We keep losing work to bigger suppliers because we have no robot for the small fabrication shops: the people TIG welding stainless frames, tanks and brackets in runs of a few hundred. They buy through local integrators, have no robot specialist and count every dollar. I'd like us to build them a six-axis welding robot arm on its own stand, 800 a year. It carries 6 kg centred 100 mm beyond the tool flange. With the torch pointing straight down on a 900 mm table, the wrist must get 1,150 mm out from the turning centre. It serves tables on both sides, so it needs 300 degrees of turn. The three big axes must do at least 90 degrees a second and the wrist axes 240, from rest in 0.3 s, and it should repeat within 0.2 mm.

The footing has to stay inside 600 mm square on four M20 anchors, and the whole thing under 300 kg. The tool flange is ISO 9409-1-40-4-M6, and the torch has a 28 mm barrel. It runs from our present cabinet: 200 V servo supplies, 24 V for brakes, and two round MIL-DTL-5015 plugs of shell size 28, with 26 poles for power and 37 for signals. Expect grinding dust, spatter and two shifts. It must survive running into its own end stops at full speed, and still know its position after a month's shutdown. Any worn drive part must be replaceable from stock by an ordinary fitter, without drilling or reaming anything.

Build cost should stay under 9,000 dollars without cabinet and torch. We're machine builders, good at machining and fitting, but I can't fund any single tool above 15,000 dollars.

**Design reasoning**

The table fixes the height. A straight torch on a bar ends about 396 mm below the wrist centre, so the wrist works near 1,296 mm above the floor. With the robot's base on the floor, the shoulder would be 500 mm up. Links of 450 and 660 mm would then get the wrist only about 960 mm out. A 620 mm pedestal lifts the shoulder to 1,120 mm. With the shoulder 200 mm ahead of the turning axis, the same links reach 1,288 mm at that height.

**Keeping the elbow's motor off the elbow**

I estimate 12 kg for the elbow housing, 12 for the forearm and 3 for the wrist. With the payload, 33 kg hangs on the elbow. Held level, that asks 33 x 9.81 x 0.45 = 146 N m of the shoulder, and the lower arm adds about 22. The elbow itself must hold 51 N m of payload (6 kg at 0.86 m) and about 69 of forearm and wrist.

With a motor at the elbow, the shoulder carries both sums, 288 N m, plus about 44 for a 10 kg drive out there. That is 332 N m before anything accelerates. I want one size of main drive, giving 300 N m, so this layout loses. Instead, both motors face each other on the shoulder line. One turns the lower arm. The other turns a crank, and a rod parallel to the arm passes its torque to the elbow housing's tail. The shoulder then holds only 168 N m. With acceleration I estimate 210 N m there and 170 at the elbow drive.

Crank and tail are 138 mm long. The elbow moves 60° up and 47° down from square, and at the lower end the rod's lever shrinks to 70 mm. The 750 N m peak then puts 10.7 kN in the rod. This sizes its pins, which are tempered 42CrMo4. The tail's pin is held on both sides and is 15 mm thick. The crank's pin is overhung by 21 mm, and at 15 mm it would see about 680 MPa, against a guaranteed yield of 750. That is thin even before the nut's pull is added, and the motor's brake can't hold the forearm if this pin breaks. So it is 20 mm thick, which cuts the bending stress to 680 x (15/20)³ = 287 MPa. A pull of 40 kN from its M16 nut adds 127. Its slim taper bearings are 37 mm across, against 35 at the tail, so the rod's eye stays at 54 mm and needs no more room in the arm.

The turning axis sees about 41 kg m² with the arm stretched. At 6.4 rad/s² that is 262 N m, again under 300. The motor must also speed up its own rotor. At about 0.001 kg m², that acts through 130 to 1 like another 17 kg m² and lifts the sum to about 370 N m for the 0.3 s ramp. The shoulder comes to about 315 in the same way. Both exceed the rating briefly, but stay well under the peaks of 870 and 750.

**Three main drives from one set of pieces**

The cost aim decides this. Three tailored motors would need three sets of tools and spares. One frameless motor of 2.8 N m serves all three axes, through cycloidal reducers of 130 to 1 on the turret and 141 to 1 at the shoulder. Flange, shaft and housing are common, so 2,400 housings a year share one permanent mould. The turret motor has its own pinion, and a cap 29 mm shorter, because the rod passes over it. That motor stands on the turret's deck beside the axis. This leaves the first reducer hollow for the cable trunks, which are 29.5 mm across side by side in a 34 mm way.

Reducers must go in as they come. Each shoulder output is centred by a pilot and held by six M8 screws: 6 x 24 kN x 0.15 x 0.037 m = 800 N m by friction, against the 750 peak. Those 7% hang on an assumed friction of 0.15. Three round dowels could bind on the pitch scatter of bought holes. I use three diamond pins with 0.08 mm of play along the bolt circle. They take over if the joint slips. How they share the 750 N m has to be worked out, or the joint needs friction shims.

**A stop that leaves more than 300 degrees**

Rubber blocks in the path of the turret's lug would cost too much turn. Two 70 mm blocks, a 16 mm post and a 22 mm lug take 178 mm at a radius of 138, or 74°, which leaves 286°. So the post slides in a trough of the base between the blocks, and only its tongue stands in the lug's path. The lug meets it at 171° either way. Turret, arm and rotor carry about 110 J at full speed. I allow 130, which I estimate squeezes a block by 17 mm, and the post has 25 mm to go. Shoulder, crank and elbow have urethane buffers, and six proximity switches guard the main axes and the elbow. Roll, bend and twist have no end stops and rely on the controller's limits.

**Forearm and wrist**

Roll has a hollow strain wave unit with its motor round the same axis. Bend and twist have flat 100 W motors lying across the forearm, 180 and 255 mm behind the wrist centre, with toothed belts to the wrist. Motors in the wrist itself would widen what must fit between parts and load every axis behind. Twist goes on through a cross shaft and mitre gears. Bending therefore turns the twist input too, and the controller must correct it. The bend axis needs 12 N m for the payload's weight and about 16 with acceleration, against 17 rated and 43 at peak. Leaving the rotors out, this is the tightest of the six.

**Cables that bend with the shoulder**

The lower arm swings 240°. The cables to the elbow loop inside its barrel, whose inner radius is 73 mm. At 7.5 diameters for a moving cable, anything near 10 mm thick is out. Eight 5 mm cables in two flat rows need only 37.5 mm. I estimate 40 mm at the tightest, with the arm fully back. The margin is small and needs a life test. Two 6.5 mm cables pass along the roll axis in a steel liner of 16 mm bore. The base's trunks lie in a loose turn that takes up the turret's swing.

**What each piece is made from**

Base and turret are grey iron, sand cast. They sit near the turning axis, where mass costs little torque, and iron is cheaper than aluminium at that size. Lower arm, elbow housing, forearm and wrist body are A356, sand cast hollow round cores, because their weight does load the motors. The hood, the forearm's side covers, the encoder caps and the motor housings are gravity die cast, with draft and pads for machining. A pressure die would break the tool limit. The turret's two shoulder bores are cut in line in one set-up, since both drives share that line. Shafts are turned C45 with ground seats. Plates are laser cut, and the pedestal is a rolled 356 mm tube welded between two plates, its top ground flat afterwards. Reducers, motor kits, brakes, encoders, bearings, belts and connectors are bought.

**Building and servicing it**

The motors and the roll drive are built on the bench. The turret and base join round the first reducer and go onto the pedestal's pins. The lower arm drops between the turret's cheeks. The crank enters its slot from behind, and reducers, crank shaft and motors come in from the sides, so they also come out that way. Elbow, rod, neck, forearm and wrist follow. Paired 3 mm holes across each axis take a gauge for setting zero. The battery board sits on its own lid beside the plugs.

**Check against the brief**

- Payload of 6 kg at 100 mm: met. Holding it takes 168 of 300 N m at the shoulder, 120 of 300 at the elbow and 12 of 17 at the bend axis, the tightest.
- Wrist 1,150 mm out with the torch down: met, 1,288 mm.
- Turn of 300°: met, 340°.
- Speeds: met. The slowest main axis is rated at 90°/s, and the wrist axes at 240, 240 and 400. The fastest main motor runs at 110 / 6 x 141 = 2,585 rpm, under its rated 3,000. The fastest wrist motor runs at 400 / 6 x 50 = 3,333 rpm, under its 4,500 limit.
- Full speed in 0.3 s: to be tested. By calculation it needs more than the rated torque for the length of the ramp, but less than the peak.
- Repeating within 0.2 mm: to be tested. Preloaded bearings and absolute encoders serve it.
- Footing: met, 460 by 520 mm, with 22 mm holes for M20.
- Under 300 kg: met on an estimate of 264 kg; to be weighed.
- Flange, torch and cabinet plugs: met, with four M6 on a 40 mm circle, a 28 mm clamp, size 28 plugs of 26 and 37 poles, 200 V motors and 24 V brakes.
- Running into the stops: to be tested on the main axes and the elbow. The elbow's hit on the rod has to be worked out first. Roll, bend and twist have no stops: an overrun would wring roll's cables or drive the wrist into the forearm, so they need stops or a safe limit in the cabinet.
- Position after a month: met by calculation. One 2.4 A h cell at 0.1 mA lasts 24,000 hours, and there are two.
- Parts swapped without drilling: met at the shoulder by pilots and diamond pins. Stators and rotors of the main and roll motors are bonded, so these are swapped as built units. To be tested at the twist reducer, whose two round dowels have only 0.02 mm of room; if they bind, one must become a diamond pin. New mitre gears and taper bearings need spacers or shims matched to them, so stock must hold graded sizes. Zero must be set again after a swap.
- Dust, spatter and two shifts: to be tested, once the life of reducers and bearings is worked out. Lip seals and sealed joints guard the drives, but the lower arm's hollow, with its cables, is open at the crank's slot and under the elbow. It needs brushes or covers at both, which aren't in the model yet.
- 9,000 dollars and the tool limit: not costed. Bought drives, castings and moulds must be priced before release. Common drives, iron below the shoulder, sand casting and laser-cut plate serve them.

design.py (build123d, millimetres) builds the pieces and their assembly, and ends with product, the parts list, where each made piece names the folder of its shop programs. Its other words: bodies: what moves as one, the first standing still; joins: how the copies of a body hold; joints: a tree, each at 0 in the pose drawn; loops: pins that close a linkage; couples: gears, screws, belts and cables; cables: drawn only; order: each copy with the way it comes from, and how far; show: about six seconds of the product at work; stands: false if it is held, hung or bolted down; mounted: what a wall, door or bench holds; yearly: how many are made in a year; spec: the ratings, loads, sizes and flows of such a product; drives: what moves each axis; tools: tool points with their payload; unit: two parts of one bought reducer or screw. Part 1 of 5:

FILE: design.py
"""Six-axis arc-welding robot with a parallel link, 6 kg payload, on its pedestal, with boom and TIG torch."""
import math
from collections import defaultdict, namedtuple
from functools import cache

from build123d import *


# ---- Axes and links
OFFSET, SHOULDER_H, LOWER_L, ROLL_H, FORE_L, FLANGE_L = 200, 400, 450, 110, 660, 100
TAIL = (135, 30)  # rod pin, behind and above the elbow; the crank's pin lies alike
SWING, LEAN, DIP, BEND, TWIST = 30, 30, 38.5, 43.5, -20
ELBOW_UP, ELBOW_DOWN = 60, 47  # from square to the lower arm
DRAFT = math.tan(math.radians(1.5))
STOCK, PRINT, LEAD = 3, 25, 0.5  # machining stock, length of core prints, lead-in chamfers
SLIP, TIGHT, BOND = 0.04, 0.01, 0.06  # off a pilot, in the seat of a bearing or key, off a glued seat
WARM_GRIP = 0.0004  # of its diameter, by which a bearing is tight in aluminium, so that it still grips 35 K warmer
ZERO_D, ZERO_DEPTH = 3, 4  # a pair of holes across each axis, which a two-pin gauge lines up at its zero

# ---- Metric threads and socket screws (ISO 261, ISO 273, ISO 4762)
PITCH = {3: 0.5, 4: 0.7, 5: 0.8, 6: 1, 8: 1.25, 10: 1.5, 12: 1.75, 16: 2}
FINE = {8: 1, 12: 1, 20: 1.5}  # of switches, sockets and glands
CLEAR = {3: 3.4, 4: 4.5, 5: 5.5, 6: 6.6, 8: 9, 10: 11, 12: 13.5, 16: 17.5}
HEAD = {3: 5.5, 4: 7, 5: 8.5, 6: 10, 8: 13, 10: 16, 12: 18, 16: 24}
HEX_KEY = {3: 2.5, 4: 3, 5: 4, 6: 5, 8: 6, 10: 8, 12: 10, 16: 14}
POINT, JIG_POINT = math.tan(math.radians(20)), math.tan(math.radians(31))  # of a 140 and a 118 degree drill

# ---- Pedestal and base
FLOOR_W, FLOOR_L, PLATE_T, ANCHOR_D, ANCHOR_EDGE = 460, 520, 20, 22, 35
COLUMN_D, COLUMN_WALL, PEDESTAL_H = 356, 8, 620
TOP_W, TOP_HOLE, TOP_T = 410, 280, 19.5  # ground flat after welding
FOOT_W, FOOT_T, FOOT_BOLTS = 400, 26, 340
PIN_SLOT = 13  # along the line of the foot's two pins, so that their pitch may be 1.5 out
BASE_H, DRUM_R, DRUM_H, BASE_WALL, BASE_DECK = 100, 198, 96, 8, 11
BASE_BOSS_R, BASE_BOSS_Z = 86, 70
BOX_W, BOX_END, BOX_H, BOX_FLOOR = 300, 266, 70, 6
RATING_PAD, RATING_PAD_AT = (100, 36), (60, 232)
PANEL_W, PANEL_H, PANEL_T, PANEL_Z, PANEL_WINDOW = 280, 60, 3, 33, (244, 46)
INLET_X, DRAIN_X = (-96, -38), -3
INLET_W, INLET_SCREWS, INLET_SHELL, INLET_D, INLET_T = 50.8, 39.7, 44.5, 41, 3.5  # MIL-DTL-5015 wall receptacle, shell 28
BOARD_X, BOARD_W, BOARD_H, BOARD_T, BOARD_HOLES, STANDOFF = 65, 90, 38, 1.6, (80, 28), 12
HATCH, BATTERY_LID, HATCH_SCREWS = (96, 42), (118, 54), 108  # the board comes out on a lid of its own, with the inlets left plugged in
BOARD_PLUG, CELL_HOLDERS, HOLDER_PEGS = (-40, 1), [(-19, 8.9), (-19, -8.9)], [(2.75, 6), (49.23, -6)]
# S's stop is a post that slides between two urethane blocks; the turret's 130 J squeeze one by about 17, with 16 kN
STOP_R, POST_W, POST_FOOT, POST_H, TONGUE, CUSHION = 138, 50, 37.5, 63, (16, 30), (70, 40, 30)
STOP_PLAY, STOP_TRAVEL, CUSHION_GRIP, MILL_R = 0.5, 25, 0.3, 7.5
KEEPER_W, KEEPER_T, KEEPER_R, KEEPER_SCREWS = 112, 10, (94, 190), (44, 70)
LUG_T, LUG_R, LUG_Z, LUG_ROOT = 22, (123, 158), 9, 44  # the lug meets the post's tongue at 171 degrees
LUG_TIE_Z = 38  # the lug's tie to the skirt passes three sensing distances above the switch
S_SWITCH_R, S_SWITCH_ANGLE, VANE_W, VANE_Z = 172, 150, 57, 24  # the vane trips the switch at 170.5 degrees

# ---- Turret
SKIRT_R, SKIRT_H, TURRET_WALL, DECK_UNDER = 202, 86, 7, 75
PILLAR_X, PILLAR_H, CHEEK_IN, CHEEK_OUT, CHEEK_R = 168, 294, 82, 128, 92
TOWER = [(-173, 50, 0), (65, 50, 0), (-44, 288, 10), (-72, 318, -20), (-OFFSET, SHOULDER_H, CHEEK_R + 2)]
BEVEL, BEVEL_LEAN = [(40, -170), (PILLAR_X, -62)], 28.5  # each pillar's slanted front, seen from above
SILL, SILL_LEAN, SILL_L = (-215, 173), 25, 89  # the seat of the front plate
LEDGE_W, LEDGE_T = 49, 16  # behind the sill's top; it carries the crank's buffer
RAIL_X, RAIL_Z, RAIL_T, RAIL_END, NOTCH_W = (-24, 66), 232, 12, -14, 24  # along both pillars, under the junction's cover
CORBEL_T, APRON_X, APRON_T, CLEAT_Z = 32, -26, 10, 260  # the harnesses' cleat sits as low as a driver reaches over the sill
COVER_T, COVER_Y, COVER_BEND, COVER_LEG, GROMMET_D = 1.5, (-132, -6), 82, 145, 25
FRONT_W, FRONT_L, FRONT_T = 160, 120, 2
PAD_W, PAD_L, PAD_T, PAD_BACK, PAD_X, PAD_Y, PAD_HOLES = 64, 38, 16, 6, 26, 22, 40
SLING_Y, SLING_Z = (-128, -48), (153, 251)  # bolts for the shipping brackets
GLAND_X, GLAND_Y, WINDOW_Y, WINDOW_Z = 147, (-102, -64), -100, 112  # power and signals of L and U run down inside the pillars, each by its own gland
S_MOTOR_Y, S_MOTOR_Z, S_SEAT_Z, S_SEAL_Z, CABLE_WAY = 105, 95, 45, 80, 34
GEAR_FLOOR = 50.5  # closes the grease room under the pinion
L_SWITCH_R, L_SWITCH_ANGLES = 97, (-29.5, -73)  # on the far cheek; the arm's edge half covers one just past each end of its range
L_ZERO = 20  # L's zero holes, in the far cheek and the arm's barrel, stand at this angle with the arm upright
SWITCH_GAP = 4  # set by each switch's thread and nut
U_SWITCH_R, U_SWITCH_ANGLE, U_SWITCH_GAP, U_SWITCH_BOSS = 181, -64, 2, 20  # the crank's switch looks at the shoulder's axis, and the rod's round eye passes it closer

# ---- Cycloidal reducers
S_OUT_D, S_BODY_D, S_FLANGE_D, S_FLANGE_T, S_CASE_PCD, S_OUT_PCD, S_OUT_Z = 150, 182, 222, 20, 204, 120, -8
RV_X, RV_L, RV_OUT_D, RV_BODY_D, RV_FLANGE_D = 70, 55, 100, 118, 145
RV_SEAT, RV_HEADS, RV_CASE_PCD, RV_OUT_PCD, RV_BORE = 30, 46, 132, 74, 30
RV_OUTLET, OUTLET_ANGLE = 20, 45  # the grease leaves through the case, on the output's side of the discs
DOWEL_D, DOWEL_PRESS, DOWEL_SLIDE, DOWEL_OUT = 10.01, 9.98, 10.03, 15  # hardened m6 pins, pressed into one piece and a close slide in the other
ARM_PIN_L, CRANK_PIN_L = 30, 60  # the diamond pins that stand in the carriers
DIAMOND_D, DIAMOND_L, DIAMOND_SUNK = 9.95, 15, 1  # their heads; the shoulder lies below the joint
DIAMOND_FLATS, DIAMOND_FLANK, DIAMOND_PASS = 7.4, 30, 11  # across the flats, their angle, and the width that the mill clears beside each

# ---- Main drives; z runs outward from the mounting face
DRIVE_D, DRIVE_T, DRIVE_PCD, DRIVE_PILOT = 172, 12, 160, 147
DRIVE_ANGLES = (45, 90, 135, 225, 270, 315)
GREASE_R, WAVE_GAP = 66, 1.5  # the reducer's grease inlet; room of the bearings' wave washer
MOTOR_R, MOTOR_END, MOTOR_BOSS_R, MOTOR_BACK, MOTOR_PCD = 74, 95, 56, 104, 130
TERMINAL_W, TERMINAL_OUT, TERMINAL_END, LID_T, LID_LIP, LID_SCREWS = 92, 86, 92, 1.5, 17, 72
CAP_R, CAP_END, CAP_T, CAP_PCD, CAP_SOCKET = 38, 170, 6, 100, (46, 16)  # the socket's seat from the axis, and its middle from the end
LOW_CAP_END = 141  # on the S drive, under the link rod's lowest way
BACK_PCD, BACK_ANGLE = 124, 65  # two screws close the housing's lifting holes
STATOR_D, STATOR_Z, STATOR_L, STATOR_RIM, ROTOR_BORE = 115, 26, 25, 4, 25
WINDING_ROOM, CHANNEL_D, CHANNEL_DEPTH, SPLICE_DEPTH = 113, 83, 7.5, 25  # 3 of air round the winding heads
FRONT_BEARING_Z, REAR_BEARING_Z, BRAKE_Z, BRAKE_L, BRAKE_PCD, ENCODER_PCD = 10, 60, 72, 30, 72, 56
ENCODER_L, SOCKET_W, SOCKET_HOLES, SOCKET_D = 24, 26, 19.8, 14
POWER_D, SIGNAL_D = 9, 6  # screened cables, of 4 x 0.75 mm2 with two pairs, and of four pairs
WINDING_LEAD_D, LEAD_WAY_D, LEAD_WAY_Y = 6.5, 8, 17  # inside the housing the power cores run in a sleeve of their own
MAIN_HUB, ROLL_HUB = (10, 18, 32), (25, 33, 24)  # bore, diameter and length of the encoders' hubs
SHAFT_TIP, SHAFT_END, GEAR_KEY_Z, BRAKE_KEY_Z, SOCKET_Z = -31, 134, -17, 84, 61

# ---- Lower arm, crank and rod
ARM_X, ARM_WALL, BARREL_R, EAR_IN, EAR_OUT, EAR_FACE, EAR_R = 73, 7, 80, 70, 92, 95, 54
ARM_SIDE = [(0, 0, BARREL_R), (96, 122, -60), (238, 300, -200), (0, LOWER_L, EAR_R), (-24, 335, 40), (-87, 92, -20)]
FLARE = (300, 362)
ARM_DECK = [(-75, 320), (-51, 352), (-39, 398), (6, 403), (80, 376)]  # the floor of the elbow's fork
SLOT_X, SLOT_TOP, ARM_HUB_X = (-5, 45), 138, 54
BUFFER_X = 44
BACK_Y, BACK_BUFFER_X, BACK_BUFFER_Z, BUFFER_WALL = 38, 33, 340, 12
KEEL_WAY_X, KEEL_WAY_Z = 50, 360  # a notch in the arm's back takes the keel at full reach; its lip is round for the harnesses
ROD_SWITCH, KEEL_SWITCH, SWITCH_LUG = (-36, 60, 200), (-68, 57, 354), (11, 26)  # the nuts' seats on two lugs of the arm's back, and the lugs' section
LANE_X, LANE_W, LANE_FROM, LIP_R = -38, 28, 205, 5  # the harnesses' way into the barrel, open from that angle round its underside and back
STEP_Z, RETAINER_D, RETAINER_BORE, RETAINER_T, RETAINER_PCD = 92, 152, 120, 4, 140  # the near side's step, and under it the bearing's retainer
SIDE_PLUG_Z = 383
CRANK_X, CRANK_T, CRANK_HUB_R, CRANK_PILOT, EYE_R = 21, 22, 50, 40, 27
ROD_W, ROD_D, ROD_RIB, ROD_NIPPLE_ANGLE = 40, 26, 7, 45  # each eye holds two taper bearings and, 2 clear of their cages, two seals
PIN_D, PIN_HEAD, TAIL_HEAD = 15, 25, 28  # the seals run on a pin's head and on its spacer
ROD_PIN_D, ROD_PIN_HEAD = 20, 30  # the crank's pin is overhung; the tail's is held on both sides
SHIM_T = 0.5  # the elbow's shims, chosen for the preload
# Taper roller bearings, ISO 355: widths of cone and cup, the rollers, angles of raceway and rollers, and where their axes meet
Taper = namedtuple("Taper", "cone cup roller count angle lean apex reach")
TAPERS = {"30202": Taper(11, 10, 4.7, 14, 13.134, 11.067, -57.987, 65.118), "32005": Taper(15, 11.5, 5.2, 19, 15.996, 13.995, -65.17, 74.429),
          "32904": Taper(12, 9, 4, 19, 12, 10.504, -69.678, 76.602)}
ELBOW_D, ELBOW_HUB_X, ELBOW_CAP_D, ELBOW_CAP_T, ELBOW_CAP_PCD = 25, 68, 98, 5, 82
ELBOW_HEAD, ELBOW_HEAD_T, ELBOW_SEAL_X = 32, 6, 72.5

# ---- Elbow housing, hood and neck
HOUSING_X, HOUSING_FRONT, HOUSING_TOP, HOUSING_FLOOR, HOUSING_WALL = 62, 65, 168, 50, 7
SPLIT, SPLIT_SLOPE = (14, HOUSING_TOP), 27  # the hood's joint
HOOD_END, HOOD_WALL, HOOD_LUG = 208, 4, 7
HOOD_SCREWS = [(0, 12), (-40, 238), (40, 238)]
KEEL_X, KEEL_SLOT, WEB_X = 43, 45, 54
UNDER_FLOOR, HUMP_TOP, ENTRY_Y = 45, 69, 62  # the motor room's floor is closed, and arches over the rod's eye
WEB = [(0, 0, 42), (44, 60, 10), (-50, 60, 10), (-72, 42, -8), (-86, 17, 10), (-62, -16, -18)]  # its horn meets the buffers 49 degrees below square
SIDE_HOLES, SMALL_SIDE_HOLE = [(8, 108), (83, 93), (7, 63), (127, 71)], (-6, 118)
NECK_D, NECK_L, NECK_SCREW_Z, NECK_RING = 122, 152, 13, 5
BOOM_Y, BOOM_Z, BOOM_W, BOOM_L, BOOM_FOOT, BOOM_BOLTS = -48, 171, 22, 450, (92, 56, 6), 64

# ---- Roll drive; z runs forward from the elbow housing's face
CARRIER_D, CARRIER_L, CARRIER_PCD, CAN_D, CAN_L = 110, 30, 100, 80, 42
HOLLOW_BODY, HOLLOW_PCD, HOLLOW_OUT, HOLLOW_OUT_PCD, HOLLOW_IN, HOLLOW_IN_PCD = 74, 82, 19, 46, 31.5, 33
ROLL_STATOR_Z, ROLL_BRAKE_L, ROLL_BRAKE_PCD, ROLL_SHAFT_END, ROLL_KEY_Z = -22, 22, 60, -88, -52
SPINDLE_D, SPINDLE_END = 80, 194
LINER_D, LINER_BORE, LINER_Z, ROLL_BORE = 17.5, 16, (-98, 66), 19  # pressed into the spindle; it stands clear in the bore of the motor's shaft

# ---- Forearm; y runs back from the wrist centre
FORE_X, FORE_Z, FORE_END, FORE_WALL, TINE_IN, ROOT_TIP, ROOT_END = 70, 52, 386, 6, 46, 86, 128
TINE_PAD = 75  # the tines are milled inside as far as the wrist swings, 2 clear of its milled sides
COLLAR_END, COLLAR_SCREW_Y = 441, 424
RECESS_X, RECESS_R, COVER_H, COVER_LIP = 58, 41, 22, 4
COVER_SCREWS = [(y, z) for y in (10, 135, 248, 378) for z in (-46, 46)]
B_MOTOR_Y, T_MOTOR_Y, HAND_HOLE_Y = 180, 255, 340
MOUNT_W, MOUNT_H, MOUNT_T, MOUNT_SCREWS, SERVO_PCD = 114, 74, 4, (88, 50), 70
MOUNT_TRAVEL = 6  # each way; 5 toward the wrist lets the belt over the pulleys' rims
PULLEY_X, PULLEY_TEETH, BELT_PITCH, BELT_W = 66, 30, 3, 9

# ---- Wrist
WRIST_X, WRIST_R, WRIST_FOOT, NOSE_T, NOSE_D, NOSE_END, NOSE_SCREWS = 44, 48, 56, 14, 80, 93, 72
NOSE_STEP = 6
FLAT_OUT_D, FLAT_BODY_D, FLAT_FLANGE_D, FLAT_SEAT, FLAT_BACK, FLAT_L = 44, 56, 76, 16, 22, 28
FLAT_PCD, FLAT_OUT_PCD, B_OUT_X, B_WALL = 66, 28, 37, 8
TRUNNION_PILOT, TRUNNION_IN, TRUNNION_OUT, TRUNNION_PCD, CROSS_SEAL_X = 40, 33, 61, 50, 57
SMALL_KEY_DEPTH, HUB_KEY_Z = 1.8, 6  # a key's middle from the back of its pulley or gear
MITRE_TEETH, MITRE_MODULE, MITRE_BACK = 20, 1.5, 30
TOOL_D, TOOL_PCD, TOOL_RECESS = 50, 40, 25  # ISO 9409-1-40-4-M6

# ---- Torch
SENSOR_W, SENSOR_L, BAR_Z, BAR_W, BAR_BACK, BAR_L, KNUCKLE_Y = 76, 60, 205, 25, 20, 114, 80
TORCH_Y, TORCH_TILT, TORCH_D, CLAMP_H, CLAMP_R, CLAMP_LUG = 44, 4, 28, 45, 20, 12
KNUCKLE_SCREWS, KNUCKLE_BARREL, KNUCKLE_R = [(4, -7), (4, 7)], (11, -14), 11


# ======== Sketches and features
def frame(origin, normal, x_dir):
    return Plane(origin=origin, x_dir=x_dir, z_dir=normal).location


def side(x, y=0, z=0):
    """A face that looks outward along x, on the side of x's sign; its own x runs along y."""
    return frame((x, y, z), (math.copysign(1, x), 0, 0), (0, 1, 0))


def up(z):
    return Pos(0, 0, z)


FLIP = Rot(180, 0, 0)


def down(z):
    return up(z) * FLIP


def polar(r, angle):
    return r * math.cos(math.radians(angle)), r * math.sin(math.radians(angle))


def ring(pcd, count, start=0):
    return [polar(pcd / 2, start + 360 * k / count) for k in range(count)]


def grid(w, h, x=0, y=0):
    return [(x + i * w / 2, y + j * h / 2) for i, j in ((-1, -1), (1, -1), (1, 1), (-1, 1))]


def on(face, spots):
    return [face * Pos(x, y) for x, y in spots]


def radial(d, z, angles):
    """Faces that look outward on a cylinder about z; their x runs along it."""
    return [frame((*polar(d / 2, a), z), (*polar(1, a), 0), (0, 0, 1)) for a in angles]


def oblong(x0, x1, y0, y1, r):
    """An outline is a band drawn anticlockwise round circles (x, y, r); r is 0 at a sharp corner, negative in a hollow."""
    return [(x0 + r, y0 + r, r), (x1 - r, y0 + r, r), (x1 - r, y1 - r, r), (x0 + r, y1 - r, r)]


def centred(w, h, r, x=0, y=0):
    return oblong(x - w / 2, x + w / 2, y - h / 2, y + h / 2, r)


def cornered(points):
    """The outline of an anticlockwise polygon (x, y, corner radius)."""
    circles = []
    for a, b, c in zip(points[-1:] + points[:-1], points, points[1:] + points[:1]):
        u, v = (Vector(*a[:2]) - Vector(*b[:2])).normalized(), (Vector(*c[:2]) - Vector(*b[:2])).normalized()
        turn = v.cross(u).Z
        centre = Vector(*b[:2]) + (u + v) * (b[2] / abs(turn))
        circles.append((centre.X, centre.Y, math.copysign(b[2], turn)))
    return circles


def both_sides(half):
    return half + [(-x, y, r) for x, y, r in half[::-1]]


def arcs(outline, inset=0, least=3):
    """Start, middle, end and radius of each corner of an outline that is moved inward by inset."""
    normals = []
    for (x0, y0, r0), (x1, y1, r1) in zip(outline, outline[1:] + outline[:1]):
        normals.append(math.atan2(y1 - y0, x1 - x0) - math.acos((r0 - r1) / math.hypot(x1 - x0, y1 - y0)))
    corners = []
    for (x, y, r), a, b in zip(outline, normals[-1:] + normals[:-1], normals):
        sweep = (b - a) % math.tau - (math.tau if r < 0 else 0)
        new = 0 if r == 0 else math.copysign(max((r - inset) * math.copysign(1, r), min(least, abs(r))), r)
        shift = (r - inset - new) / math.cos(sweep / 2) if abs(r - inset - new) > 1e-9 else 0
        x, y = x + shift * math.cos(a + sweep / 2), y + shift * math.sin(a + sweep / 2)
        corners.append((*[(x + new * math.cos(a + sweep * t), y + new * math.sin(a + sweep * t)) for t in (0, 0.5, 1)], new))
    return corners


def wire(outline, inset=0):
    corners, edges = arcs(outline, inset), []
    for (start, middle, end, r), following in zip(corners, corners[1:] + corners[:1]):
        edges += [Edge.make_three_point_arc(start, middle, end)] if r else []
        edges.append(Edge.make_line(end, following[0]))
    return Wire(edges)


def prism(outline, z0, z1, at=Location(), inset=0):
    return Solid.extrude(Face(wire(outline, inset)), (0, 0, z1 - z0)).moved(at * up(z0))


def lofted(outline, levels, at=Location(), edge=(0, 0)):
    """A loft through the outline at levels (z, inset), with its lower and upper edge rounded."""
    solid = Solid.make_loft([wire(outline, inset).moved(up(z)) for z, inset in levels], ruled=True)
    for end, r in zip((0, -1), edge):
        if r:
            solid = solid.fillet(r, solid.faces().sort_by(Axis.Z)[end].edges())
    return solid.moved(at)


def drafted(outline, z0, z1, at=Location(), inset=0, edge=0):
    """The outline drawn from z0 to z1, with draft away from z = 0."""
    if z0 < 0 < z1:
        return lofted(outline, [(z, inset + abs(z) * DRAFT) for z in (z0, 0, z1)], at, (edge, edge))
    return lofted(outline, [(z0, inset), (z1, inset + (z1 - z0) * DRAFT)], at, (0, edge))


def chamfered(profile):
    """The (radius, z) points of a half section given as (diameter, z) or (diameter, z, chamfer)."""
    points = []
    for a, b, c in zip(profile[-1:] + profile[:-1], profile, profile[1:] + profile[:1]):
        here = Vector(b[0] / 2, b[1])
        ends = [here + (Vector(n[0] / 2, n[1]) - here).normalized() * b[2] for n in (a, c)] if len(b) > 2 else [here]
        points += [(p.X, p.Y) for p in ends]
    return points


def revolved(profile, at=Location()):
    section = Face(Wire.make_polygon([(r, 0, z) for r, z in chamfered(profile)]))
    return Solid.revolve(section, 360, Axis.Z).moved(at)


def spun(points, at=Location()):
    """A revolve of an anticlockwise half section (radius, z, corner radius)."""
    return Solid.revolve(Face(wire(cornered(points))).moved(Plane.XZ.location), 360, Axis.Z).moved(at)


def rod(d, z0, z1, at=Location()):
    return Solid.make_cylinder(d / 2, z1 - z0).moved(at * up(z0))


def sleeve(bore, d, z0, z1, edge=0.3):
    return [(bore, z0, edge), (d, z0, edge), (d, z1, edge), (bore, z1, edge)]


ACROSS = Plane.YZ.location  # outlines in y and z, drawn along x
ALONG = Plane.XZ.location  # outlines in x and z, drawn along -y

# A machined feature lies under its place, whose z points out of the piece; a "face" clears what stands above it.
Cut = namedtuple("Cut", "kind name places size depth start", defaults=[0])


def cut_shape(cut):
    """kind: drill, blind, ream, dowel, tap, tap through (start: a fine pitch), sink (countersunk to start), bore, seat (start: the rough hole),
    mouth (a hole's lead-in), channel (start: its inner diameter), pocket, slit, face, spot (a face that a flat drill makes)."""
    d, depth = cut.size, cut.depth
    if cut.kind in ("face", "spot"):
        return prism(d, 0, depth) if isinstance(d, list) else rod(d, 0, depth)
    if cut.kind in ("pocket", "slit"):
        return prism(d, -depth, 0)
    if cut.kind == "tap":
        core, floor = d - PITCH[d], depth + 3 * PITCH[d]
        return revolved([(0, 1), (d, 1), (d, -depth), (core, -depth), (core, -floor), (0, -floor - core / 2 * POINT)])
    if cut.kind == "dowel":
        return revolved([(0, 1), (d, 1), (d, -depth), (d - 0.2, -depth), (d - 0.2, -depth - 1), (0, -depth - 1 - (d - 0.2) / 2 * POINT)])
    if cut.kind == "blind":
        return revolved([(0, 1), (d, 1), (d, -depth), (0, -depth - d / 2 * JIG_POINT)])
    if cut.kind == "sink":
        return revolved([(0, 1), (cut.start + 2, 1), (d, (d - cut.start) / 2), (d, -depth), (0, -depth)])
    if cut.kind == "seat":
        return revolved([(0, 0), (d + 2 * LEAD, 0), (d, -LEAD), (d, -depth), (0, -depth)])
    if cut.kind == "mouth":
        return revolved([(0, 0), (d + 2 * LEAD, 0), (d, -LEAD), (0, -LEAD)])
    if cut.kind == "channel":
        return revolved([(cut.start, 0), (d, 0), (d, -depth), (cut.start, -depth)])
    return rod(d, -depth, 0)


def machine(cuts):
    """Takes the features off the part that is being built."""
    for cut in cuts:
        shape = cut_shape(cut)
        add([shape.moved(place) for place in cut.places], mode=Mode.SUBTRACT)


def keyway(length, width):
    return [(-(length - width) / 2, 0, width / 2), ((length - width) / 2, 0, width / 2)]


def key_seats(*along):
    """Keyways for 3 x 3 keys in a shaft of 8, as the wrist's servo motors have them."""
    return Cut("pocket", "keyways", [radial(8, z, [0])[0] for z in along], keyway(10, 3 - TIGHT), SMALL_KEY_DEPTH)


def gripping(d):
    return d - round(WARM_GRIP * d, 2)


def zero_holes(*places):
    return Cut("blind", "zero holes", list(places), ZERO_D, ZERO_DEPTH)


def on_rim(x, r, angle):
    """A face that looks outward on a cylinder about x; the angle rises from the back."""
    return frame((x, *polar(r, angle)), (0, *polar(1, angle)), (1, 0, 0))


# ======== Pedestal
ANCHORS = grid(FLOOR_W - 2 * ANCHOR_EDGE, FLOOR_L - 2 * ANCHOR_EDGE)
FOOT_HOLES, FOOT_PINS = grid(FOOT_BOLTS, FOOT_BOLTS), [(185, 120), (-185, -120)]
TOP_PLATE_CUTS = [Cut("tap through", "foot bolts", on(up(PLATE_T), FOOT_HOLES), 16, PLATE_T), Cut("ream", "foot pins", on(up(PLATE_T), FOOT_PINS), DOWEL_PRESS, PLATE_T)]
COLUMN_L = PEDESTAL_H - PLATE_T - TOP_T


def make_floor_plate():
    with BuildPart() as plate:
        with BuildSketch():
            RectangleRounded(FLOOR_W, FLOOR_L, 10)
            with Locations(ANCHORS):
                Circle(ANCHOR_D / 2, mode=Mode.SUBTRACT)
        extrude(amount=PLATE_T)
    return plate.part


def make_column():
    with BuildPart() as column:
        with BuildSketch():
            Circle(COLUMN_D / 2)
            Circle(COLUMN_D / 2 - COLUMN_WALL, mode=Mode.SUBTRACT)
        extrude(amount=COLUMN_L)
    return column.part


def top_blank():
    with BuildPart() as plate:
        with BuildSketch():
            RectangleRounded(TOP_W, TOP_W, 30)
            Circle(TOP_HOLE / 2, mode=Mode.SUBTRACT)
        extrude(amount=PLATE_T)
    return plate.part


def make_top_plate():
    with BuildPart() as plate:
        add(top_blank())
        machine(TOP_PLATE_CUTS)
        split(bisect_by=Plane.XY.offset(TOP_T), keep=Keep.BOTTOM)
    return plate.part


# ======== Base
PANEL = frame((0, BOX_END, PANEL_Z), (0, 1, 0), (-1, 0, 0))
PANEL_SCREWS = grid(PANEL_W - 16, PANEL_H - 20)
S_OUT_BOLTS = ring(S_OUT_PCD, 6)
CLAMP_HOLES, CLEAT_HOLES, S_DRAIN = ring(66, 2), [(22, 0), (34, 0)], polar(S_OUT_PCD / 2, 150)
EARTH_STUD, DRAIN_PORT = (Pos(x, y) * Rot(0, 0, -90) * down(BASE_BOSS_Z) for x, y in ((66, 32), S_DRAIN))
STOP, S_SWITCH_SEAT, FIXTURE_HOLES = Pos(0, STOP_R, DRUM_H), Pos(*polar(S_SWITCH_R, S_SWITCH_ANGLE), DRUM_H), ring(290, 2)
STOP_WAY, STOP_DEPTH = centred(POST_W + 2 * (CUSHION[0] - CUSHION_GRIP), POST_W + STOP_PLAY, MILL_R), POST_FOOT + STOP_PLAY
BASE_SEAT = BASE_H + S_OUT_Z
BASE_CUTS = [
    Cut("face", "sole", [down(0)], oblong(-220, 220, -290, 220, 10), STOCK),
    Cut("face", "bolt seat", [down(BASE_BOSS_Z)], 2 * BASE_BOSS_R + 4, STOCK),
    Cut("tap", "earth", [EARTH_STUD], 5, 12),
    Cut("tap through", "grease drain", [DRAIN_PORT], 6, BASE_SEAT - BASE_BOSS_Z),
    Cut("seat", "reducer pilot", [up(DRUM_H)], S_OUT_D, DRUM_H - BASE_SEAT),
    Cut("bore", "cable way", [up(BASE_SEAT)], 48, BASE_SEAT - BASE_BOSS_Z + 1),
    Cut("drill", "reducer bolts", on(up(BASE_SEAT), S_OUT_BOLTS), CLEAR[10], BASE_SEAT - BASE_BOSS_Z),
    Cut("bore", "spot faces", on(up(FOOT_T + 1), FOOT_HOLES), 34, 2),
    Cut("drill", "foot bolts", on(down(0), FOOT_HOLES), CLEAR[16], FOOT_T + 1),
    Cut("dowel", "foot pin", [Pos(*FOOT_PINS[0]) * FLIP], DOWEL_SLIDE, DOWEL_OUT + 2),
    Cut("pocket", "second pin's slot", [frame((*FOOT_PINS[1], 0), (0, 0, -1), (*FOOT_PINS[0], 0))], keyway(PIN_SLOT, DOWEL_SLIDE), DOWEL_OUT + 2),
    Cut("tap through", "fixture holes", on(up(DRUM_H), FIXTURE_HOLES), 8, BASE_DECK),
    Cut("tap through", "overrun switch", [S_SWITCH_SEAT], 8, BASE_DECK, FINE[8]),
    Cut("pocket", "stop's way", [STOP], STOP_WAY, STOP_DEPTH),
    Cut("tap", "keeper screws", on(STOP, grid(*KEEPER_SCREWS)), 8, 18),
    Cut("face", "panel seat", [PANEL], centred(BOX_W + 20, BOX_H + 30, 5), STOCK + 2),
    Cut("pocket", "panel window", [PANEL], centred(*PANEL_WINDOW, 10), 18),
    Cut("tap through", "panel screws", on(PANEL, PANEL_SCREWS), 5, 16),
    zero_holes(*radial(2 * DRUM_R - 4, DRUM_H - 10, [180])),
]


@cache
def base_skin():
    """An upturned pot on a square foot, with the connector box at its back."""
    with BuildPart() as base:
        add(drafted(centred(FOOT_W + 4, FOOT_W + 4, 30), 0, FOOT_T + STOCK + 1, up(-STOCK), edge=2))
        add(spun([(0, 0, 0), (DRUM_R, 0, 0), (DRUM_R - DRUM_H * DRAFT, DRUM_H, 3), (0, DRUM_H, 0)]))
        fillet(base.edges(Select.NEW), 2)
        add(drafted(oblong(-BOX_W / 2, BOX_W / 2, 0, BOX_END + STOCK + 1, 10), 0, BOX_H + STOCK, up(-STOCK), edge=4))
        add(drafted(centred(*RATING_PAD, 3, *RATING_PAD_AT), BOX_H - 1, BOX_H + 1.5))  # for the rating label
        add(lofted(STOP_WAY, [(STOCK - STOP_DEPTH, STOCK + 1), (1, STOCK - 1)], STOP, (2, 0)), mode=Mode.SUBTRACT)
    return base.part


@cache
def base_cores():
    """The cable room, with the reducer's boss and ribs under its deck."""
    with BuildPart() as room:
        inner = DRUM_R - BASE_WALL
        add(spun([(0, -PRINT, 0), (inner - 1, -PRINT, 0), (inner, -STOCK, 0), (inner - 3, DRUM_H - BASE_DECK, 6), (BASE_BOSS_R, DRUM_H - BASE_DECK, 6),
                  (BASE_BOSS_R - 3, BASE_BOSS_Z - STOCK, 3), (0, BASE_BOSS_Z - STOCK, 0)], Rot(0, 0, -90)))
        levels = [(2 - PRINT, BASE_WALL + 1), (-STOCK, BASE_WALL), (BOX_H - BASE_WALL, BASE_WALL + 2)]
        add(lofted(oblong(-BOX_W / 2, BOX_W / 2, 40, BOX_END - 2, 14), levels, edge=(0, 3)))
        add(prism(oblong(-BOX_W, BOX_W, inner + 2, BOX_END, 0), -STOCK, BOX_FLOOR), mode=Mode.SUBTRACT)  # shuts the box where it overhangs the pedestal
        trough = [(32, -45, 8), (50, -35, 8), (107, -35, 12), (107, 26, 8), (32, 52, 8)]
        add(prism(cornered(both_sides(trough)), -STOP_DEPTH - 10, 0, STOP), mode=Mode.SUBTRACT)  # round the stop's way
        for angle in (45, 135):
            add(prism(cornered(both_sides([(4, BASE_BOSS_Z + 1, 3), (5, DRUM_H, 0)])), -DRUM_R, DRUM_R, Rot(0, 0, angle) * ALONG), mode=Mode.SUBTRACT)
    return [room.part]


def make_base():
    with BuildPart() as base:
        add(base_skin())
        add(base_cores(), mode=Mode.SUBTRACT)
        machine(BASE_CUTS)
    return base.part


STOP_POST_CUTS = [
    Cut("pocket", "tongue's faces", [Pos(way * (TONGUE[0] / 2 + 15), -POST_W / 2, POST_FOOT + 18) * ALONG for way in (1, -1)], centred(30, 36, MILL_R), POST_W - 8),
    Cut("pocket", "shoulders", on(up(POST_H), [(0, way * (TONGUE[1] / 2 + 10)) for way in (1, -1)]), centred(POST_W + 20, 20, MILL_R), POST_H - POST_FOOT),
]


def stop_post_blank():
    return prism(centred(POST_W, POST_W, 0), 0, POST_H)


def make_stop_post():
    with BuildPart() as post:
        add(stop_post_blank())
        machine(STOP_POST_CUTS)
    return post.part


def make_stop_keeper():
    """It holds the post down by its shoulders."""
    with BuildPart() as keeper:
        with BuildSketch():
            RectangleRounded(POST_W + 2 * CUSHION[0], KEEPER_W, 6)
            with Locations((0, -STOP_R)):
                Circle(KEEPER_R[1], mode=Mode.INTERSECT)
                Circle(KEEPER_R[0], mode=Mode.SUBTRACT)
            RectangleRounded(TONGUE[0] + 2 * (MILL_R + STOP_TRAVEL), TONGUE[1] + 2, 2, mode=Mode.SUBTRACT)
            with Locations(grid(*KEEPER_SCREWS)):
                Circle(CLEAR[8] / 2, mode=Mode.SUBTRACT)
        extrude(amount=KEEPER_T)
    return keeper.part


# ======== Turret
SILL_FACE = Pos(0, *SILL) * Rot(90 - SILL_LEAN, 0, 0)
PAD_SCREWS = [(PAD_X + way * PAD_HOLES / 2, PAD_Y) for way in (-1, 1)]
L_SWITCHES = [Pos(0, -OFFSET, SHOULDER_H) * side(2 - CHEEK_OUT, *polar(L_SWITCH_R, a)) for a in L_SWITCH_ANGLES]
BACK_STOP = Pos(-56, -56, 339)  # its buffer catches the lower arm 92.5 degrees back
LEDGE = SILL_FACE * frame((0, SILL_L, -30), (0, 1, 0), (1, 0, 0))
CRANK_STOP = LEDGE * Pos(CRANK_X + CRANK_T / 2, 0)  # its buffer catches the crank 72 degrees up, a degree after the rod's eye has tripped the switch
APRON_Y = BACK_STOP.position.Y - CORBEL_T / 2
TURRET_CLEAT = frame((LANE_X, APRON_Y, CLEAT_Z), (0, -1, 0), (-1, 0, 0))  # on the corbel's apron
RAIL_NOTCH = Pos(LANE_X, APRON_Y - NOTCH_W / 2, RAIL_Z - RAIL_T)
LEDGE_EAR = Pos(14, -116, RAIL_Z)  # it holds the crank's switch outside the circle that the rod's eye sweeps
U_SWITCH_SEAT = Pos(0, -OFFSET, SHOULDER_H) * on_rim(LEDGE_EAR.position.X, U_SWITCH_R, U_SWITCH_ANGLE) * FLIP  # a slanted boss on the ear
RAIL_SCREWS = [(x, y) for x in (RAIL_X[0] - 8, RAIL_X[1] + 7) for y in (-118, -24)]
GREASE_OUTLETS = [Pos(0, -OFFSET, SHOULDER_H) * on_rim(way * (RV_X + RV_OUTLET), CHEEK_R - 0.5, OUTLET_ANGLE) for way in (1, -1)]
SLING_BOLTS = [side(way * PILLAR_X, y, z) for way in (1, -1) for y in SLING_Y for z in SLING_Z]
DRIVE_BOLTS = [polar(DRIVE_PCD / 2, a) for a in DRIVE_ANGLES]
S_CASE_BOLTS, RV_CASE_BOLTS, RV_OUT_BOLTS = ring(S_CASE_PCD, 8, 22.5), ring(RV_CASE_PCD, 16, 11.25), ring(RV_OUT_PCD, 6)
RV_OUT_PINS = ring(RV_OUT_PCD, 3, 30)
S_MOTOR = Pos(0, S_MOTOR_Y, S_MOTOR_Z)
BLOCK_SCREWS = [(-24, 0), (24, 0)]
TURRET_BLOCK = Pos(20, -120, SKIRT_H + 1)
GLANDS = on(up(PILLAR_H - 2), [(way * GLAND_X, y) for way in (1, -1) for y in GLAND_Y])
S_VENT, TURRET_CLAMP, TURRET_EARTH = Pos(-73, 38, SKIRT_H + 1), TURRET_BLOCK * Pos(0, 15), Pos(38, -4, S_MOTOR_Z)


def cheeks(x):
    return [side(way * x, -OFFSET, SHOULDER_H) for way in (1, -1)]


TURRET_CUTS = [
    Cut("face", "skirt rim", [down(0)], 2 * SKIRT_R + 10, 6),
    Cut("face", "reducer seat", [down(S_SEAT_Z)], S_FLANGE_D + 12, STOCK, 160),
    Cut("face", "pinion floor", [Pos(0, S_MOTOR_Y) * down(S_SEAT_Z)], 84, STOCK),
    Cut("seat", "reducer pilot", [down(S_SEAT_Z)], S_BODY_D, 7, 170),
    Cut("tap", "reducer bolts", on(down(S_SEAT_Z), S_CASE_BOLTS), 8, 18),
    Cut("face", "motor seat", [S_MOTOR], DRIVE_D + 8, 6),
    Cut("seat", "motor pilot", [S_MOTOR], DRIVE_PILOT, 3),
    Cut("bore", "cable way", [down(DECK_UNDER)], CABLE_WAY, 26),
    Cut("seat", "seal seat", [down(DECK_UNDER)], 52, S_SEAL_Z - DECK_UNDER),
    Cut("tap", "motor bolts", on(S_MOTOR, DRIVE_BOLTS), 6, 10),
    Cut("tap through", "plug block", on(TURRET_BLOCK, BLOCK_SCREWS), 4, 13),
    Cut("tap through", "grease vent", [S_VENT], 6, 13),
    Cut("spot", "earth seat", [TURRET_EARTH], 20, STOCK),
    Cut("tap", "clamp and earth", [*on(TURRET_CLAMP, CLAMP_HOLES), TURRET_EARTH], 5, 10),
    Cut("tap through", "cleat", on(TURRET_CLEAT, CLEAT_HOLES), 5, APRON_T),
    Cut("tap through", "junction cover", on(up(RAIL_Z), RAIL_SCREWS), 4, RAIL_T),
    Cut("tap", "buffer", [BACK_STOP], 8, 14),
    Cut("tap through", "crank buffer", [CRANK_STOP], 8, LEDGE_T + 2),
    Cut("tap through", "crank switch", [U_SWITCH_SEAT], 12, 2 * RAIL_T, FINE[12]),
    Cut("tap", "grease outlets", GREASE_OUTLETS, 6, 8),
    Cut("drill", "grease ways", GREASE_OUTLETS, 4, CHEEK_R - RV_BODY_D / 2),
    zero_holes(*radial(2 * SKIRT_R, 10, [180]), Pos(0, -OFFSET, SHOULDER_H) * on_rim(-CHEEK_IN - 6, CHEEK_R - 0.3, L_ZERO)),
    Cut("spot", "gland seat", GLANDS, 29, STOCK),
    Cut("tap through", "cable glands", GLANDS, 20, 9, FINE[20]),
    Cut("face", "cheek", cheeks(CHEEK_OUT), DRIVE_D + 14, STOCK),
    Cut("seat", "drive pilot", cheeks(CHEEK_OUT), DRIVE_PILOT, CHEEK_OUT - RV_X - RV_SEAT, RV_BODY_D - 8),
    Cut("seat", "reducer bore", cheeks(RV_X + RV_SEAT), RV_BODY_D, 19, RV_BODY_D - 8),
    Cut("tap through", "reducer bolts", [p for face in cheeks(RV_X + RV_SEAT) for p in on(face, RV_CASE_BOLTS)], 6, 18),
    Cut("tap", "drive bolts", [p for face in cheeks(CHEEK_OUT) for p in on(face, DRIVE_BOLTS)], 6, 15),
    Cut("tap through", "overrun switches", L_SWITCHES, 8, CHEEK_OUT - CHEEK_IN - 2, FINE[8]),
    Cut("tap through", "sling bolts", SLING_BOLTS, 12, 16),
    Cut("blind", "tooling holes", SLING_BOLTS, CLEAR[8], PILLAR_X - CHEEK_IN + 1),  # on through the pillars' inner walls
    Cut("tap through", "front plate", on(SILL_FACE, PAD_SCREWS), 6, 13),
]


def tower(wall, edge):
    """The two pillars and cheeks as one leaning block with bevelled front corners, less a wall all round."""
    plan = Face(wire(cornered(both_sides([(*BEVEL[0], 0), (*BEVEL[1], 30), (PILLAR_X, 400, 0)])), wall))
    with BuildPart() as block:
        add(drafted(TOWER, wall - PILLAR_X - 1, PILLAR_X + 1 - wall, ACROSS, wall, edge))
        add(Solid.extrude(plan, (0, *polar(650, 90 + BEVEL_LEAN))), mode=Mode.INTERSECT)
    return block.part


@cache
def motor_pad():
    """The pad that carries the S drive, low enough for the link rod to pass over it."""
    with BuildPart() as pad:
        add(rod(DRIVE_D + 4, 80, S_MOTOR_Z + 10, Pos(0, S_MOTOR_Y) * Rot(0, 0, 90)))
        add(drafted(oblong(-300, 300, 0, S_MOTOR_Z + 5, 0), -100, 100, ACROSS), mode=Mode.INTERSECT)
    return pad.part


def corbel():
    """It carries the rear buffer, on the far pillar; an apron from its front down to the rail bears the harnesses' cleat and backs their loop."""
    wall, top, back = -CHEEK_IN - BACK_STOP.position.X, BACK_STOP.position.Z, APRON_Y + APRON_T
    with BuildPart() as block:
        add(prism(cornered([(wall, -88, 0), (16, -22, 5), (16, 0, 0), (wall, 0, 0)]), -CORBEL_T / 2, CORBEL_T / 2, BACK_STOP * ALONG))
        add(prism(cornered([(-CHEEK_IN, APRON_Y, 0), (APRON_X, APRON_Y, 2), (APRON_X, back, 2), (-CHEEK_IN, back, 0)]), RAIL_Z, top))
        add(prism(oblong(APRON_Y, 0, 0, top, 3), -CHEEK_OUT, 0, ACROSS), mode=Mode.INTERSECT)
    return block.part

@cache
def turret_skin():
    with BuildPart() as pillars:
        add(tower(0, 6))
        ledge = cornered([(CHEEK_OUT - 2, PILLAR_H, 5), (200, PILLAR_H - 3, 0), (200, 520, 0), (CHEEK_OUT - 2, 520, 0)])
        add([prism(ledge, -320, 320, Rot(0, 0, turn) * ALONG) for turn in (0, 180)], mode=Mode.SUBTRACT)
        add([revolved([(0, -8), (DRIVE_D + 4, -8), (DRIVE_D + 3, STOCK), (0, STOCK)], face) for face in cheeks(CHEEK_OUT)])
    with BuildPart() as blend:
        add(rod(600, SKIRT_H - 10, SKIRT_H - 4))
        add(tower(0.5, 6))
        fillet([e for e in blend.edges(Select.NEW) if e.center().Z > SKIRT_H - 5], 16)
        add(rod(2 * SKIRT_R - 10, SKIRT_H - 8, SKIRT_H + 22), mode=Mode.INTERSECT)
    with BuildPart() as turret:
        add(rod(2 * SKIRT_R, -20, 100, Rot(0, 0, 90)))
        add(drafted(oblong(-300, 300, -12, SKIRT_H + 1.5, 0), -210, 210, ACROSS), mode=Mode.INTERSECT)
        fillet([e for e in turret.edges() if e.center().Z > 70 and e.length > 500], 5)
        add(lofted(oblong(-300, 300, -5.5, 200, 0), [(-210, 3.8), (0, 0), (210, 3.8)], ACROSS), mode=Mode.INTERSECT)
        add(blend.part)
        add(pillars.part)
        add([motor_pad(), corbel()])
    return turret.part


@cache
def turret_cores():
    """The room between the cheeks, and the room under the skirt that runs up into both pillars."""
    ledge = [(*tuple((SILL_FACE * Pos(0, SILL_L - below, -behind)).position)[1:], 3) for below, behind in ((0, 0), (0, LEDGE_W), (LEDGE_T, LEDGE_W), (LEDGE_T, 12))]
    with BuildPart() as rails:
        add([prism(oblong(x0, x1, COVER_Y[0] - 12, RAIL_END, 3), RAIL_Z - RAIL_T, RAIL_Z) for x0, x1 in ((-CHEEK_OUT, RAIL_X[0]), (RAIL_X[1], CHEEK_OUT))])
        add(prism(centred(2 * LANE_W, NOTCH_W, 3, LANE_W / 2), 0, RAIL_T, RAIL_NOTCH), mode=Mode.SUBTRACT)
    with BuildPart() as gap:
        floor = [(-330, SILL[1] - 8, 0), (*SILL, 0), *ledge, (SILL[0] + 12, SILL[1] - 3, 8),
                 (-174, SKIRT_H + 1, 6), (120, SKIRT_H + 1, 0), (120, 540, 0), (-330, 540, 0)]
        add(prism(cornered(floor), -CHEEK_IN, CHEEK_IN, ACROSS))
        add(drafted([(-173, 50, 0), (65, 50, 0), TOWER[-1]], -100, 100, ACROSS, -PRINT - 10), mode=Mode.INTERSECT)
        add([motor_pad(), corbel(), *rails.solids(), prism(oblong(-14, 14, -28, 15, 3), -RAIL_T, 0, LEDGE_EAR), rod(U_SWITCH_BOSS, -RAIL_T, 0, U_SWITCH_SEAT),
             rod(18, -10, 2, TURRET_EARTH)], mode=Mode.SUBTRACT)
        for face in cheeks(RV_X + RV_SEAT):
            add(revolved([(0, -25), (RV_BODY_D - 6, -25), (RV_BODY_D - 6, STOCK), (DRIVE_PILOT - 6, STOCK), (DRIVE_PILOT - 9, 58), (0, 58)], face))
    with BuildPart() as pillars:
        add(tower(TURRET_WALL + 1, 2.5))
        add([prism(centred(84, 260, 6, way * (CHEEK_IN + TURRET_WALL + 42), PILLAR_H - 140), -320, 320, ALONG) for way in (1, -1)], mode=Mode.INTERSECT)
    with BuildPart() as room:
        inner = SKIRT_R - TURRET_WALL
        add(spun([(0, -50, 0), (inner, -50, 0), (inner, DECK_UNDER, 6), (0, DECK_UNDER, 0)], Rot(0, 0, 90)))
        add(drafted(oblong(-300, 300, -40, 200, 0), -210, 210, ACROSS), mode=Mode.INTERSECT)
        add(pillars.part)
        add([prism(centred(44, 30, 10), 0, 12, side(way * CHEEK_IN, WINDOW_Y, WINDOW_Z)) for way in (1, -1)])
        add([revolved([(0, 0), (34, 0), (28, -15), (0, -15)], p) for p in SLING_BOLTS], mode=Mode.SUBTRACT)
        with BuildPart(mode=Mode.SUBTRACT):  # the wall round the centre gear and its pinion
            add(rod(S_FLANGE_D + 4, S_SEAT_Z - STOCK, SKIRT_H))
            add(rod(76, S_SEAT_Z - STOCK, SKIRT_H, Pos(0, S_MOTOR_Y)))
            add(rod(S_BODY_D - 5, 0, DECK_UNDER), mode=Mode.SUBTRACT)
            add(rod(54, GEAR_FLOOR, DECK_UNDER, Pos(0, S_MOTOR_Y)), mode=Mode.SUBTRACT)
        add(rod(52, DECK_UNDER - 1, S_MOTOR_Z - 1, Pos(0, S_MOTOR_Y)))
        add([prism(oblong(-LUG_T / 2, LUG_T / 2, -LUG_R[1], -LUG_R[0], 2), LUG_Z, SKIRT_H),
             prism(oblong(-LUG_ROOT / 2, LUG_ROOT / 2, -LUG_R[1], -LUG_R[0], 5), VANE_Z, SKIRT_H),
             prism(oblong(-LUG_ROOT / 2, LUG_ROOT / 2, -SKIRT_R, -LUG_R[0], 5), LUG_TIE_Z, SKIRT_H)], mode=Mode.SUBTRACT)  # the stop lug, tied to deck and skirt
        add(prism(oblong(-SKIRT_R, 9 - S_SWITCH_R, -VANE_W / 2, VANE_W / 2, 3), VANE_Z, VANE_Z + 8, Rot(0, 0, S_SWITCH_ANGLE)), mode=Mode.SUBTRACT)  # the switch's vane
    return [gap.part, room.part]


def make_turret():
    with BuildPart() as turret:
        add(turret_skin())
        add(turret_cores(), mode=Mode.SUBTRACT)
        machine(TURRET_CUTS)
    return turret.part


# ======== Main drive, three alike
MOTOR_TIES, CAP_SCREWS, BRAKE_SCREWS = ring(MOTOR_PCD, 4, 45), ring(CAP_PCD, 4, 45), ring(BRAKE_PCD, 3)
ENCODER_SCREWS = ring(ENCODER_PCD, 2, 90)
TERMINAL_FACE = frame((-TERMINAL_OUT, 0, (DRIVE_T + TERMINAL_END) / 2), (-1, 0, 0), (0, 0, 1))
LID_HOLES = [(10 - TERMINAL_OUT, way * LID_SCREWS / 2) for way in (-1, 1)]
POWER_SOCKET, SOCKET_SCREWS = radial(2 * MOTOR_R - 6, SOCKET_Z, [0])[0], grid(SOCKET_HOLES, SOCKET_HOLES)
SPLICE_FLOOR = TERMINAL_FACE * up(-SPLICE_DEPTH)
MOTOR_EARTH = SPLICE_FLOOR * Pos(26, 14)
BACK_SCREWS = on(up(MOTOR_END - 1), ring(BACK_PCD, 2, BACK_ANGLE))
MOTOR_HOUSING_CUTS = [
    Cut("face", "front", [down(DRIVE_T)], 220, STOCK),
    Cut("seat", "stator seat", [down(DRIVE_T)], STATOR_D + BOND, STATOR_Z + STATOR_L - DRIVE_T, 104),
    Cut("bore", "winding room", [down(STATOR_Z + STATOR_L)], WINDING_ROOM, REAR_BEARING_Z - STATOR_Z - STATOR_L),
    Cut("channel", "lead channel", [down(REAR_BEARING_Z)], WINDING_ROOM, CHANNEL_DEPTH, CHANNEL_D),
    Cut("seat", "bearing seat", [down(REAR_BEARING_Z)], gripping(35), 10),
    Cut("bore", "shaft way", [down(REAR_BEARING_Z + 10)], 30, 6),
    Cut("tap", "flange screws", on(down(DRIVE_T), MOTOR_TIES), 5, 14),
    Cut("face", "back", [up(MOTOR_BACK)], 130, STOCK),
    Cut("bore", "brake room", [up(MOTOR_BACK)], 90, MOTOR_BACK - BRAKE_Z),
    Cut("tap through", "brake screws", on(up(BRAKE_Z), BRAKE_SCREWS), 4, BRAKE_Z - REAR_BEARING_Z),
    Cut("tap", "cap screws", on(up(MOTOR_BACK), CAP_SCREWS), 4, 12),
    Cut("tap", "cover screws", on(up(TERMINAL_END), LID_HOLES), 4, 10),
    Cut("face", "terminal box", [TERMINAL_FACE], centred(100, 110, 5), 5),
    Cut("pocket", "relief for the cover's bend", [TERMINAL_FACE], oblong(38, 60, -60, 60, 10), 2),
    Cut("pocket", "splice window", [TERMINAL_FACE], centred(62, 46, 10, 3), SPLICE_DEPTH),
    Cut("drill", "lead ways", on(SPLICE_FLOOR, [(3.5, 0), (11, -LEAD_WAY_Y), (11, LEAD_WAY_Y), (27, -10)]), LEAD_WAY_D, 19),
    Cut("tap", "earth", [MOTOR_EARTH], 5, 10),
    Cut("face", "socket seat", [POWER_SOCKET], centred(SOCKET_W + 4, 50, 6), 4),
    Cut("blind", "power socket", [POWER_SOCKET], SOCKET_D, 15.5),
    Cut("tap", "socket screws", on(POWER_SOCKET, SOCKET_SCREWS), 3, 7),
    Cut("face", "screw seats", BACK_SCREWS, 9, 3),
    Cut("tap", "lifting holes", BACK_SCREWS, 5, 12),
]


def signal_socket(end):
    return radial(2 * CAP_SOCKET[0], end - CAP_SOCKET[1], [0])[0]


def encoder_cap_cuts(end):
    socket = signal_socket(end)
    return [
        Cut("face", "joint", [down(MOTOR_BACK)], 130, 2),
        Cut("drill", "screws", on(down(MOTOR_BACK), CAP_SCREWS), CLEAR[4], CAP_T),
        Cut("face", "socket seat", [socket], oblong(-SOCKET_W / 2 - 0.5, SOCKET_W, -25, 25, 6), 4),
        Cut("drill", "signal socket", [socket], SOCKET_D, 15),
        Cut("tap", "socket screws", on(socket, SOCKET_SCREWS), 3, 7),
    ]


@cache
def motor_housing_skin():
    front, back = DRIVE_T - STOCK, MOTOR_BACK + STOCK
    with BuildPart() as housing:
        add(spun([(0, REAR_BEARING_Z - 2, 0), (53.5, REAR_BEARING_Z - 2, 4), (55, front, 0), (MOTOR_R, front, 0), (MOTOR_R - 2, MOTOR_END - 8, 4),
                  (MOTOR_R - 9, MOTOR_END, 4), (MOTOR_BOSS_R, MOTOR_END, 3), (MOTOR_BOSS_R - 0.5, back, 0), (43, back, 0),
                  (42, BRAKE_Z + 2, 4), (0, BRAKE_Z + 2, 0)], Rot(0, 0, 180)))
        add(drafted(oblong(-TERMINAL_OUT - 4, -57, -TERMINAL_W / 2 - 1, TERMINAL_W / 2 + 1, 5), front, TERMINAL_END))
        add(drafted(oblong(6 - TERMINAL_OUT, -61, -28, 28, 7), front - 1, TERMINAL_END - 8, edge=3), mode=Mode.SUBTRACT)  # splice room
    return housing.part


def make_motor_housing():
    with BuildPart() as housing:
        add(motor_housing_skin())
        machine(MOTOR_HOUSING_CUTS)
    return housing.part


@cache
def encoder_cap_skin(end):
    joint, shoulder = MOTOR_BACK - 2, MOTOR_BACK + CAP_T
    with BuildPart() as cap:
        add(spun([(0, joint, 0), (MOTOR_BOSS_R, joint, 0), (MOTOR_BOSS_R - 0.5, shoulder, 1), (CAP_R, shoulder, 3), (CAP_R - 1.5, end, 3), (0, end, 0)]))
        add(drafted(oblong(20, CAP_SOCKET[0] + 3, -17, 17, 5), shoulder - 1, end, edge=1.5))  # the socket's boss
        add(drafted(oblong(-CAP_R - 3, -26, -5, 5, 4.5), shoulder - 1, end - 4))  # rib
        add(spun([(0, joint - 1, 0), (CAP_R - 4, joint - 1, 0), (CAP_R - 6, end - 4, 3), (0, end - 4, 0)]), mode=Mode.SUBTRACT)
    return cap.part


def encoder_cap(end):
    with BuildPart() as cap:
        add(encoder_cap_skin(end))
        machine(encoder_cap_cuts(end))
    return cap.part


def make_encoder_cap():
    return encoder_cap(CAP_END)


def make_low_cap():
    return encoder_cap(LOW_CAP_END)


# ======== Lower arm, crank and rod
DECK_WAY = (Vector(0, *ARM_DECK[2]) - Vector(0, *ARM_DECK[1])).normalized()
ARM_BUFFERS = [frame(Vector(way * BUFFER_X, *ARM_DECK[1]) + DECK_WAY * 27, (0, -DECK_WAY.Z, DECK_WAY.Y), (1, 0, 0)) for way in (1, -1)]
ARM_FACE = RV_X + 4
ARM_BACK, ARM_INSIDE = frame((0, BACK_Y, 0), (0, 1, 0), (-1, 0, 0)), frame((0, -50, 110), (0, 1, 0), (1, 0, 0))
BACK_BUFFERS = on(ARM_BACK, [(way * BACK_BUFFER_X, BACK_BUFFER_Z) for way in (1, -1)])  # they catch the elbow housing's keel
LINK_SWITCHES = [side(*ROD_SWITCH), side(*KEEL_SWITCH)]  # rod and keel pass across their faces, however far the buffers give
ARM_GLAND = ARM_BACK * Pos(46, 275, -2)  # for the two switches' leads
ARM_CLEAT, ARM_EARTH = ARM_INSIDE * Pos(LANE_X, 0), ARM_INSIDE * Pos(18, 0)
SIDE_PLUG, RETAINER_SCREWS = side(EAR_OUT, 0, SIDE_PLUG_Z), ring(RETAINER_PCD, 6)
EARS = [side(way * EAR_FACE, 0, LOWER_L) for way in (1, -1)]
ELBOW_CAP_SCREWS = ring(ELBOW_CAP_PCD, 3, -25)
LOWER_ARM_CUTS = [
    Cut("face", "barrel end", [side(-ARM_FACE)], 156, 5),
    Cut("face", "retainer seat", [side(RV_X)], oblong(-STEP_Z, STEP_Z, -STEP_Z, STEP_Z, 10), 9),
    Cut("seat", "reducer pilot", [side(-ARM_FACE)], RV_OUT_D, ARM_FACE - RV_X, 40),
    Cut("tap through", "reducer bolts", on(side(-RV_X), RV_OUT_BOLTS), 8, RV_X - ARM_HUB_X + 1),
    Cut("ream", "reducer pins", on(side(-RV_X), RV_OUT_PINS), DOWEL_PRESS, RV_X - ARM_HUB_X + 1),
    Cut("seat", "bearing seat", [side(RV_X)], gripping(125), 13, 108),
    Cut("bore", "pick-up bore", [Pos(1 - ARM_HUB_X, 0) * ACROSS], 48, ARM_FACE - ARM_HUB_X + 5, 30),  # cut with the bearing's seat, and probed for the pilot's
    Cut("tap", "retainer screws", on(side(RV_X), RETAINER_SCREWS), 4, 10),
    Cut("face", "ear", EARS, 110, 5),
    Cut("seat", "elbow bearing", EARS, 47 - 3 * TIGHT, EAR_FACE - ELBOW_SEAL_X),
    Cut("bore", "seal's shoulder", [ear * up(ELBOW_SEAL_X - EAR_FACE) for ear in EARS], 42, ELBOW_SEAL_X - EAR_IN + 1),
    Cut("tap", "fitting hole", [SIDE_PLUG], 8, 12),
    Cut("tap", "cap screws", [p for ear in EARS for p in on(ear, ELBOW_CAP_SCREWS)], 5, 13),
    Cut("tap through", "buffers", ARM_BUFFERS, 8, 26),
    Cut("face", "way for the rod's eye", [ARM_BACK * Pos(0, 128, -12)], oblong(-SLOT_X[1] - 4, ROD_W / 2 + 8, -33, 33, 8), 19),
    Cut("face", "rear buffer seat", [ARM_BACK], oblong(-KEEL_WAY_X - 1, KEEL_WAY_X + 1, BACK_BUFFER_Z - 16, KEEL_WAY_Z + 45, 10), 11),
    Cut("tap through", "rear buffers", BACK_BUFFERS, 8, BUFFER_WALL + 1),
    *[Cut("spot", "nut seat", [seat], 22, STOCK) for seat in LINK_SWITCHES],
    *[Cut("tap through", "switch", [seat], 12, SWITCH_LUG[0], FINE[12]) for seat in LINK_SWITCHES],
    Cut("face", "gland seat", [ARM_GLAND], 29, STOCK),
    Cut("tap through", "cable gland", [ARM_GLAND], 20, 9, FINE[20]),
    Cut("spot", "earth seat", [ARM_EARTH], 20, STOCK),
    Cut("tap", "cleat and earth", [*on(ARM_CLEAT, CLEAT_HOLES), ARM_EARTH], 5, 10),
    zero_holes(on_rim(-64, BARREL_R, L_ZERO), up(LOWER_L) * on_rim(-(EAR_IN + EAR_OUT) / 2, EAR_R, 0)),
]


def arm_body(wall, edge):
    """The arm's front view, which flares into the fork, cut to its side view."""
    front = cornered(both_sides([(ARM_X, -120, 0), (ARM_X, FLARE[0], 70), (EAR_OUT, FLARE[1], 70), (EAR_OUT, 560, 0)]))
    with BuildPart() as arm:
        add(drafted(front, -110, 110, ALONG, wall))
        add(prism(ARM_SIDE, -120, 120, ACROSS, wall), mode=Mode.INTERSECT)
        fillet([e for e in arm.edges() if abs(e.center().X) > 40 and max(abs((e @ t).Y) for t in (0, 0.5, 1)) > 1], edge)
    return arm.part


def boss(d, z0, z1, at):
    """A round pad that lies across the parting, with draft both ways along its own x."""
    with BuildPart() as pad:
        add(rod(d, z0, z1 + 5))
        add(prism(both_sides([(d, z0 - 1, 0), (d, z1 - d / 2 * DRAFT, 0)])[:2] + [(0, z1 + d / 2 * DRAFT, 0), (-d, z1 - d / 2 * DRAFT, 0), (-d, z0 - 1, 0)], -d, d, ALONG), mode=Mode.INTERSECT)
    return pad.part.moved(at)
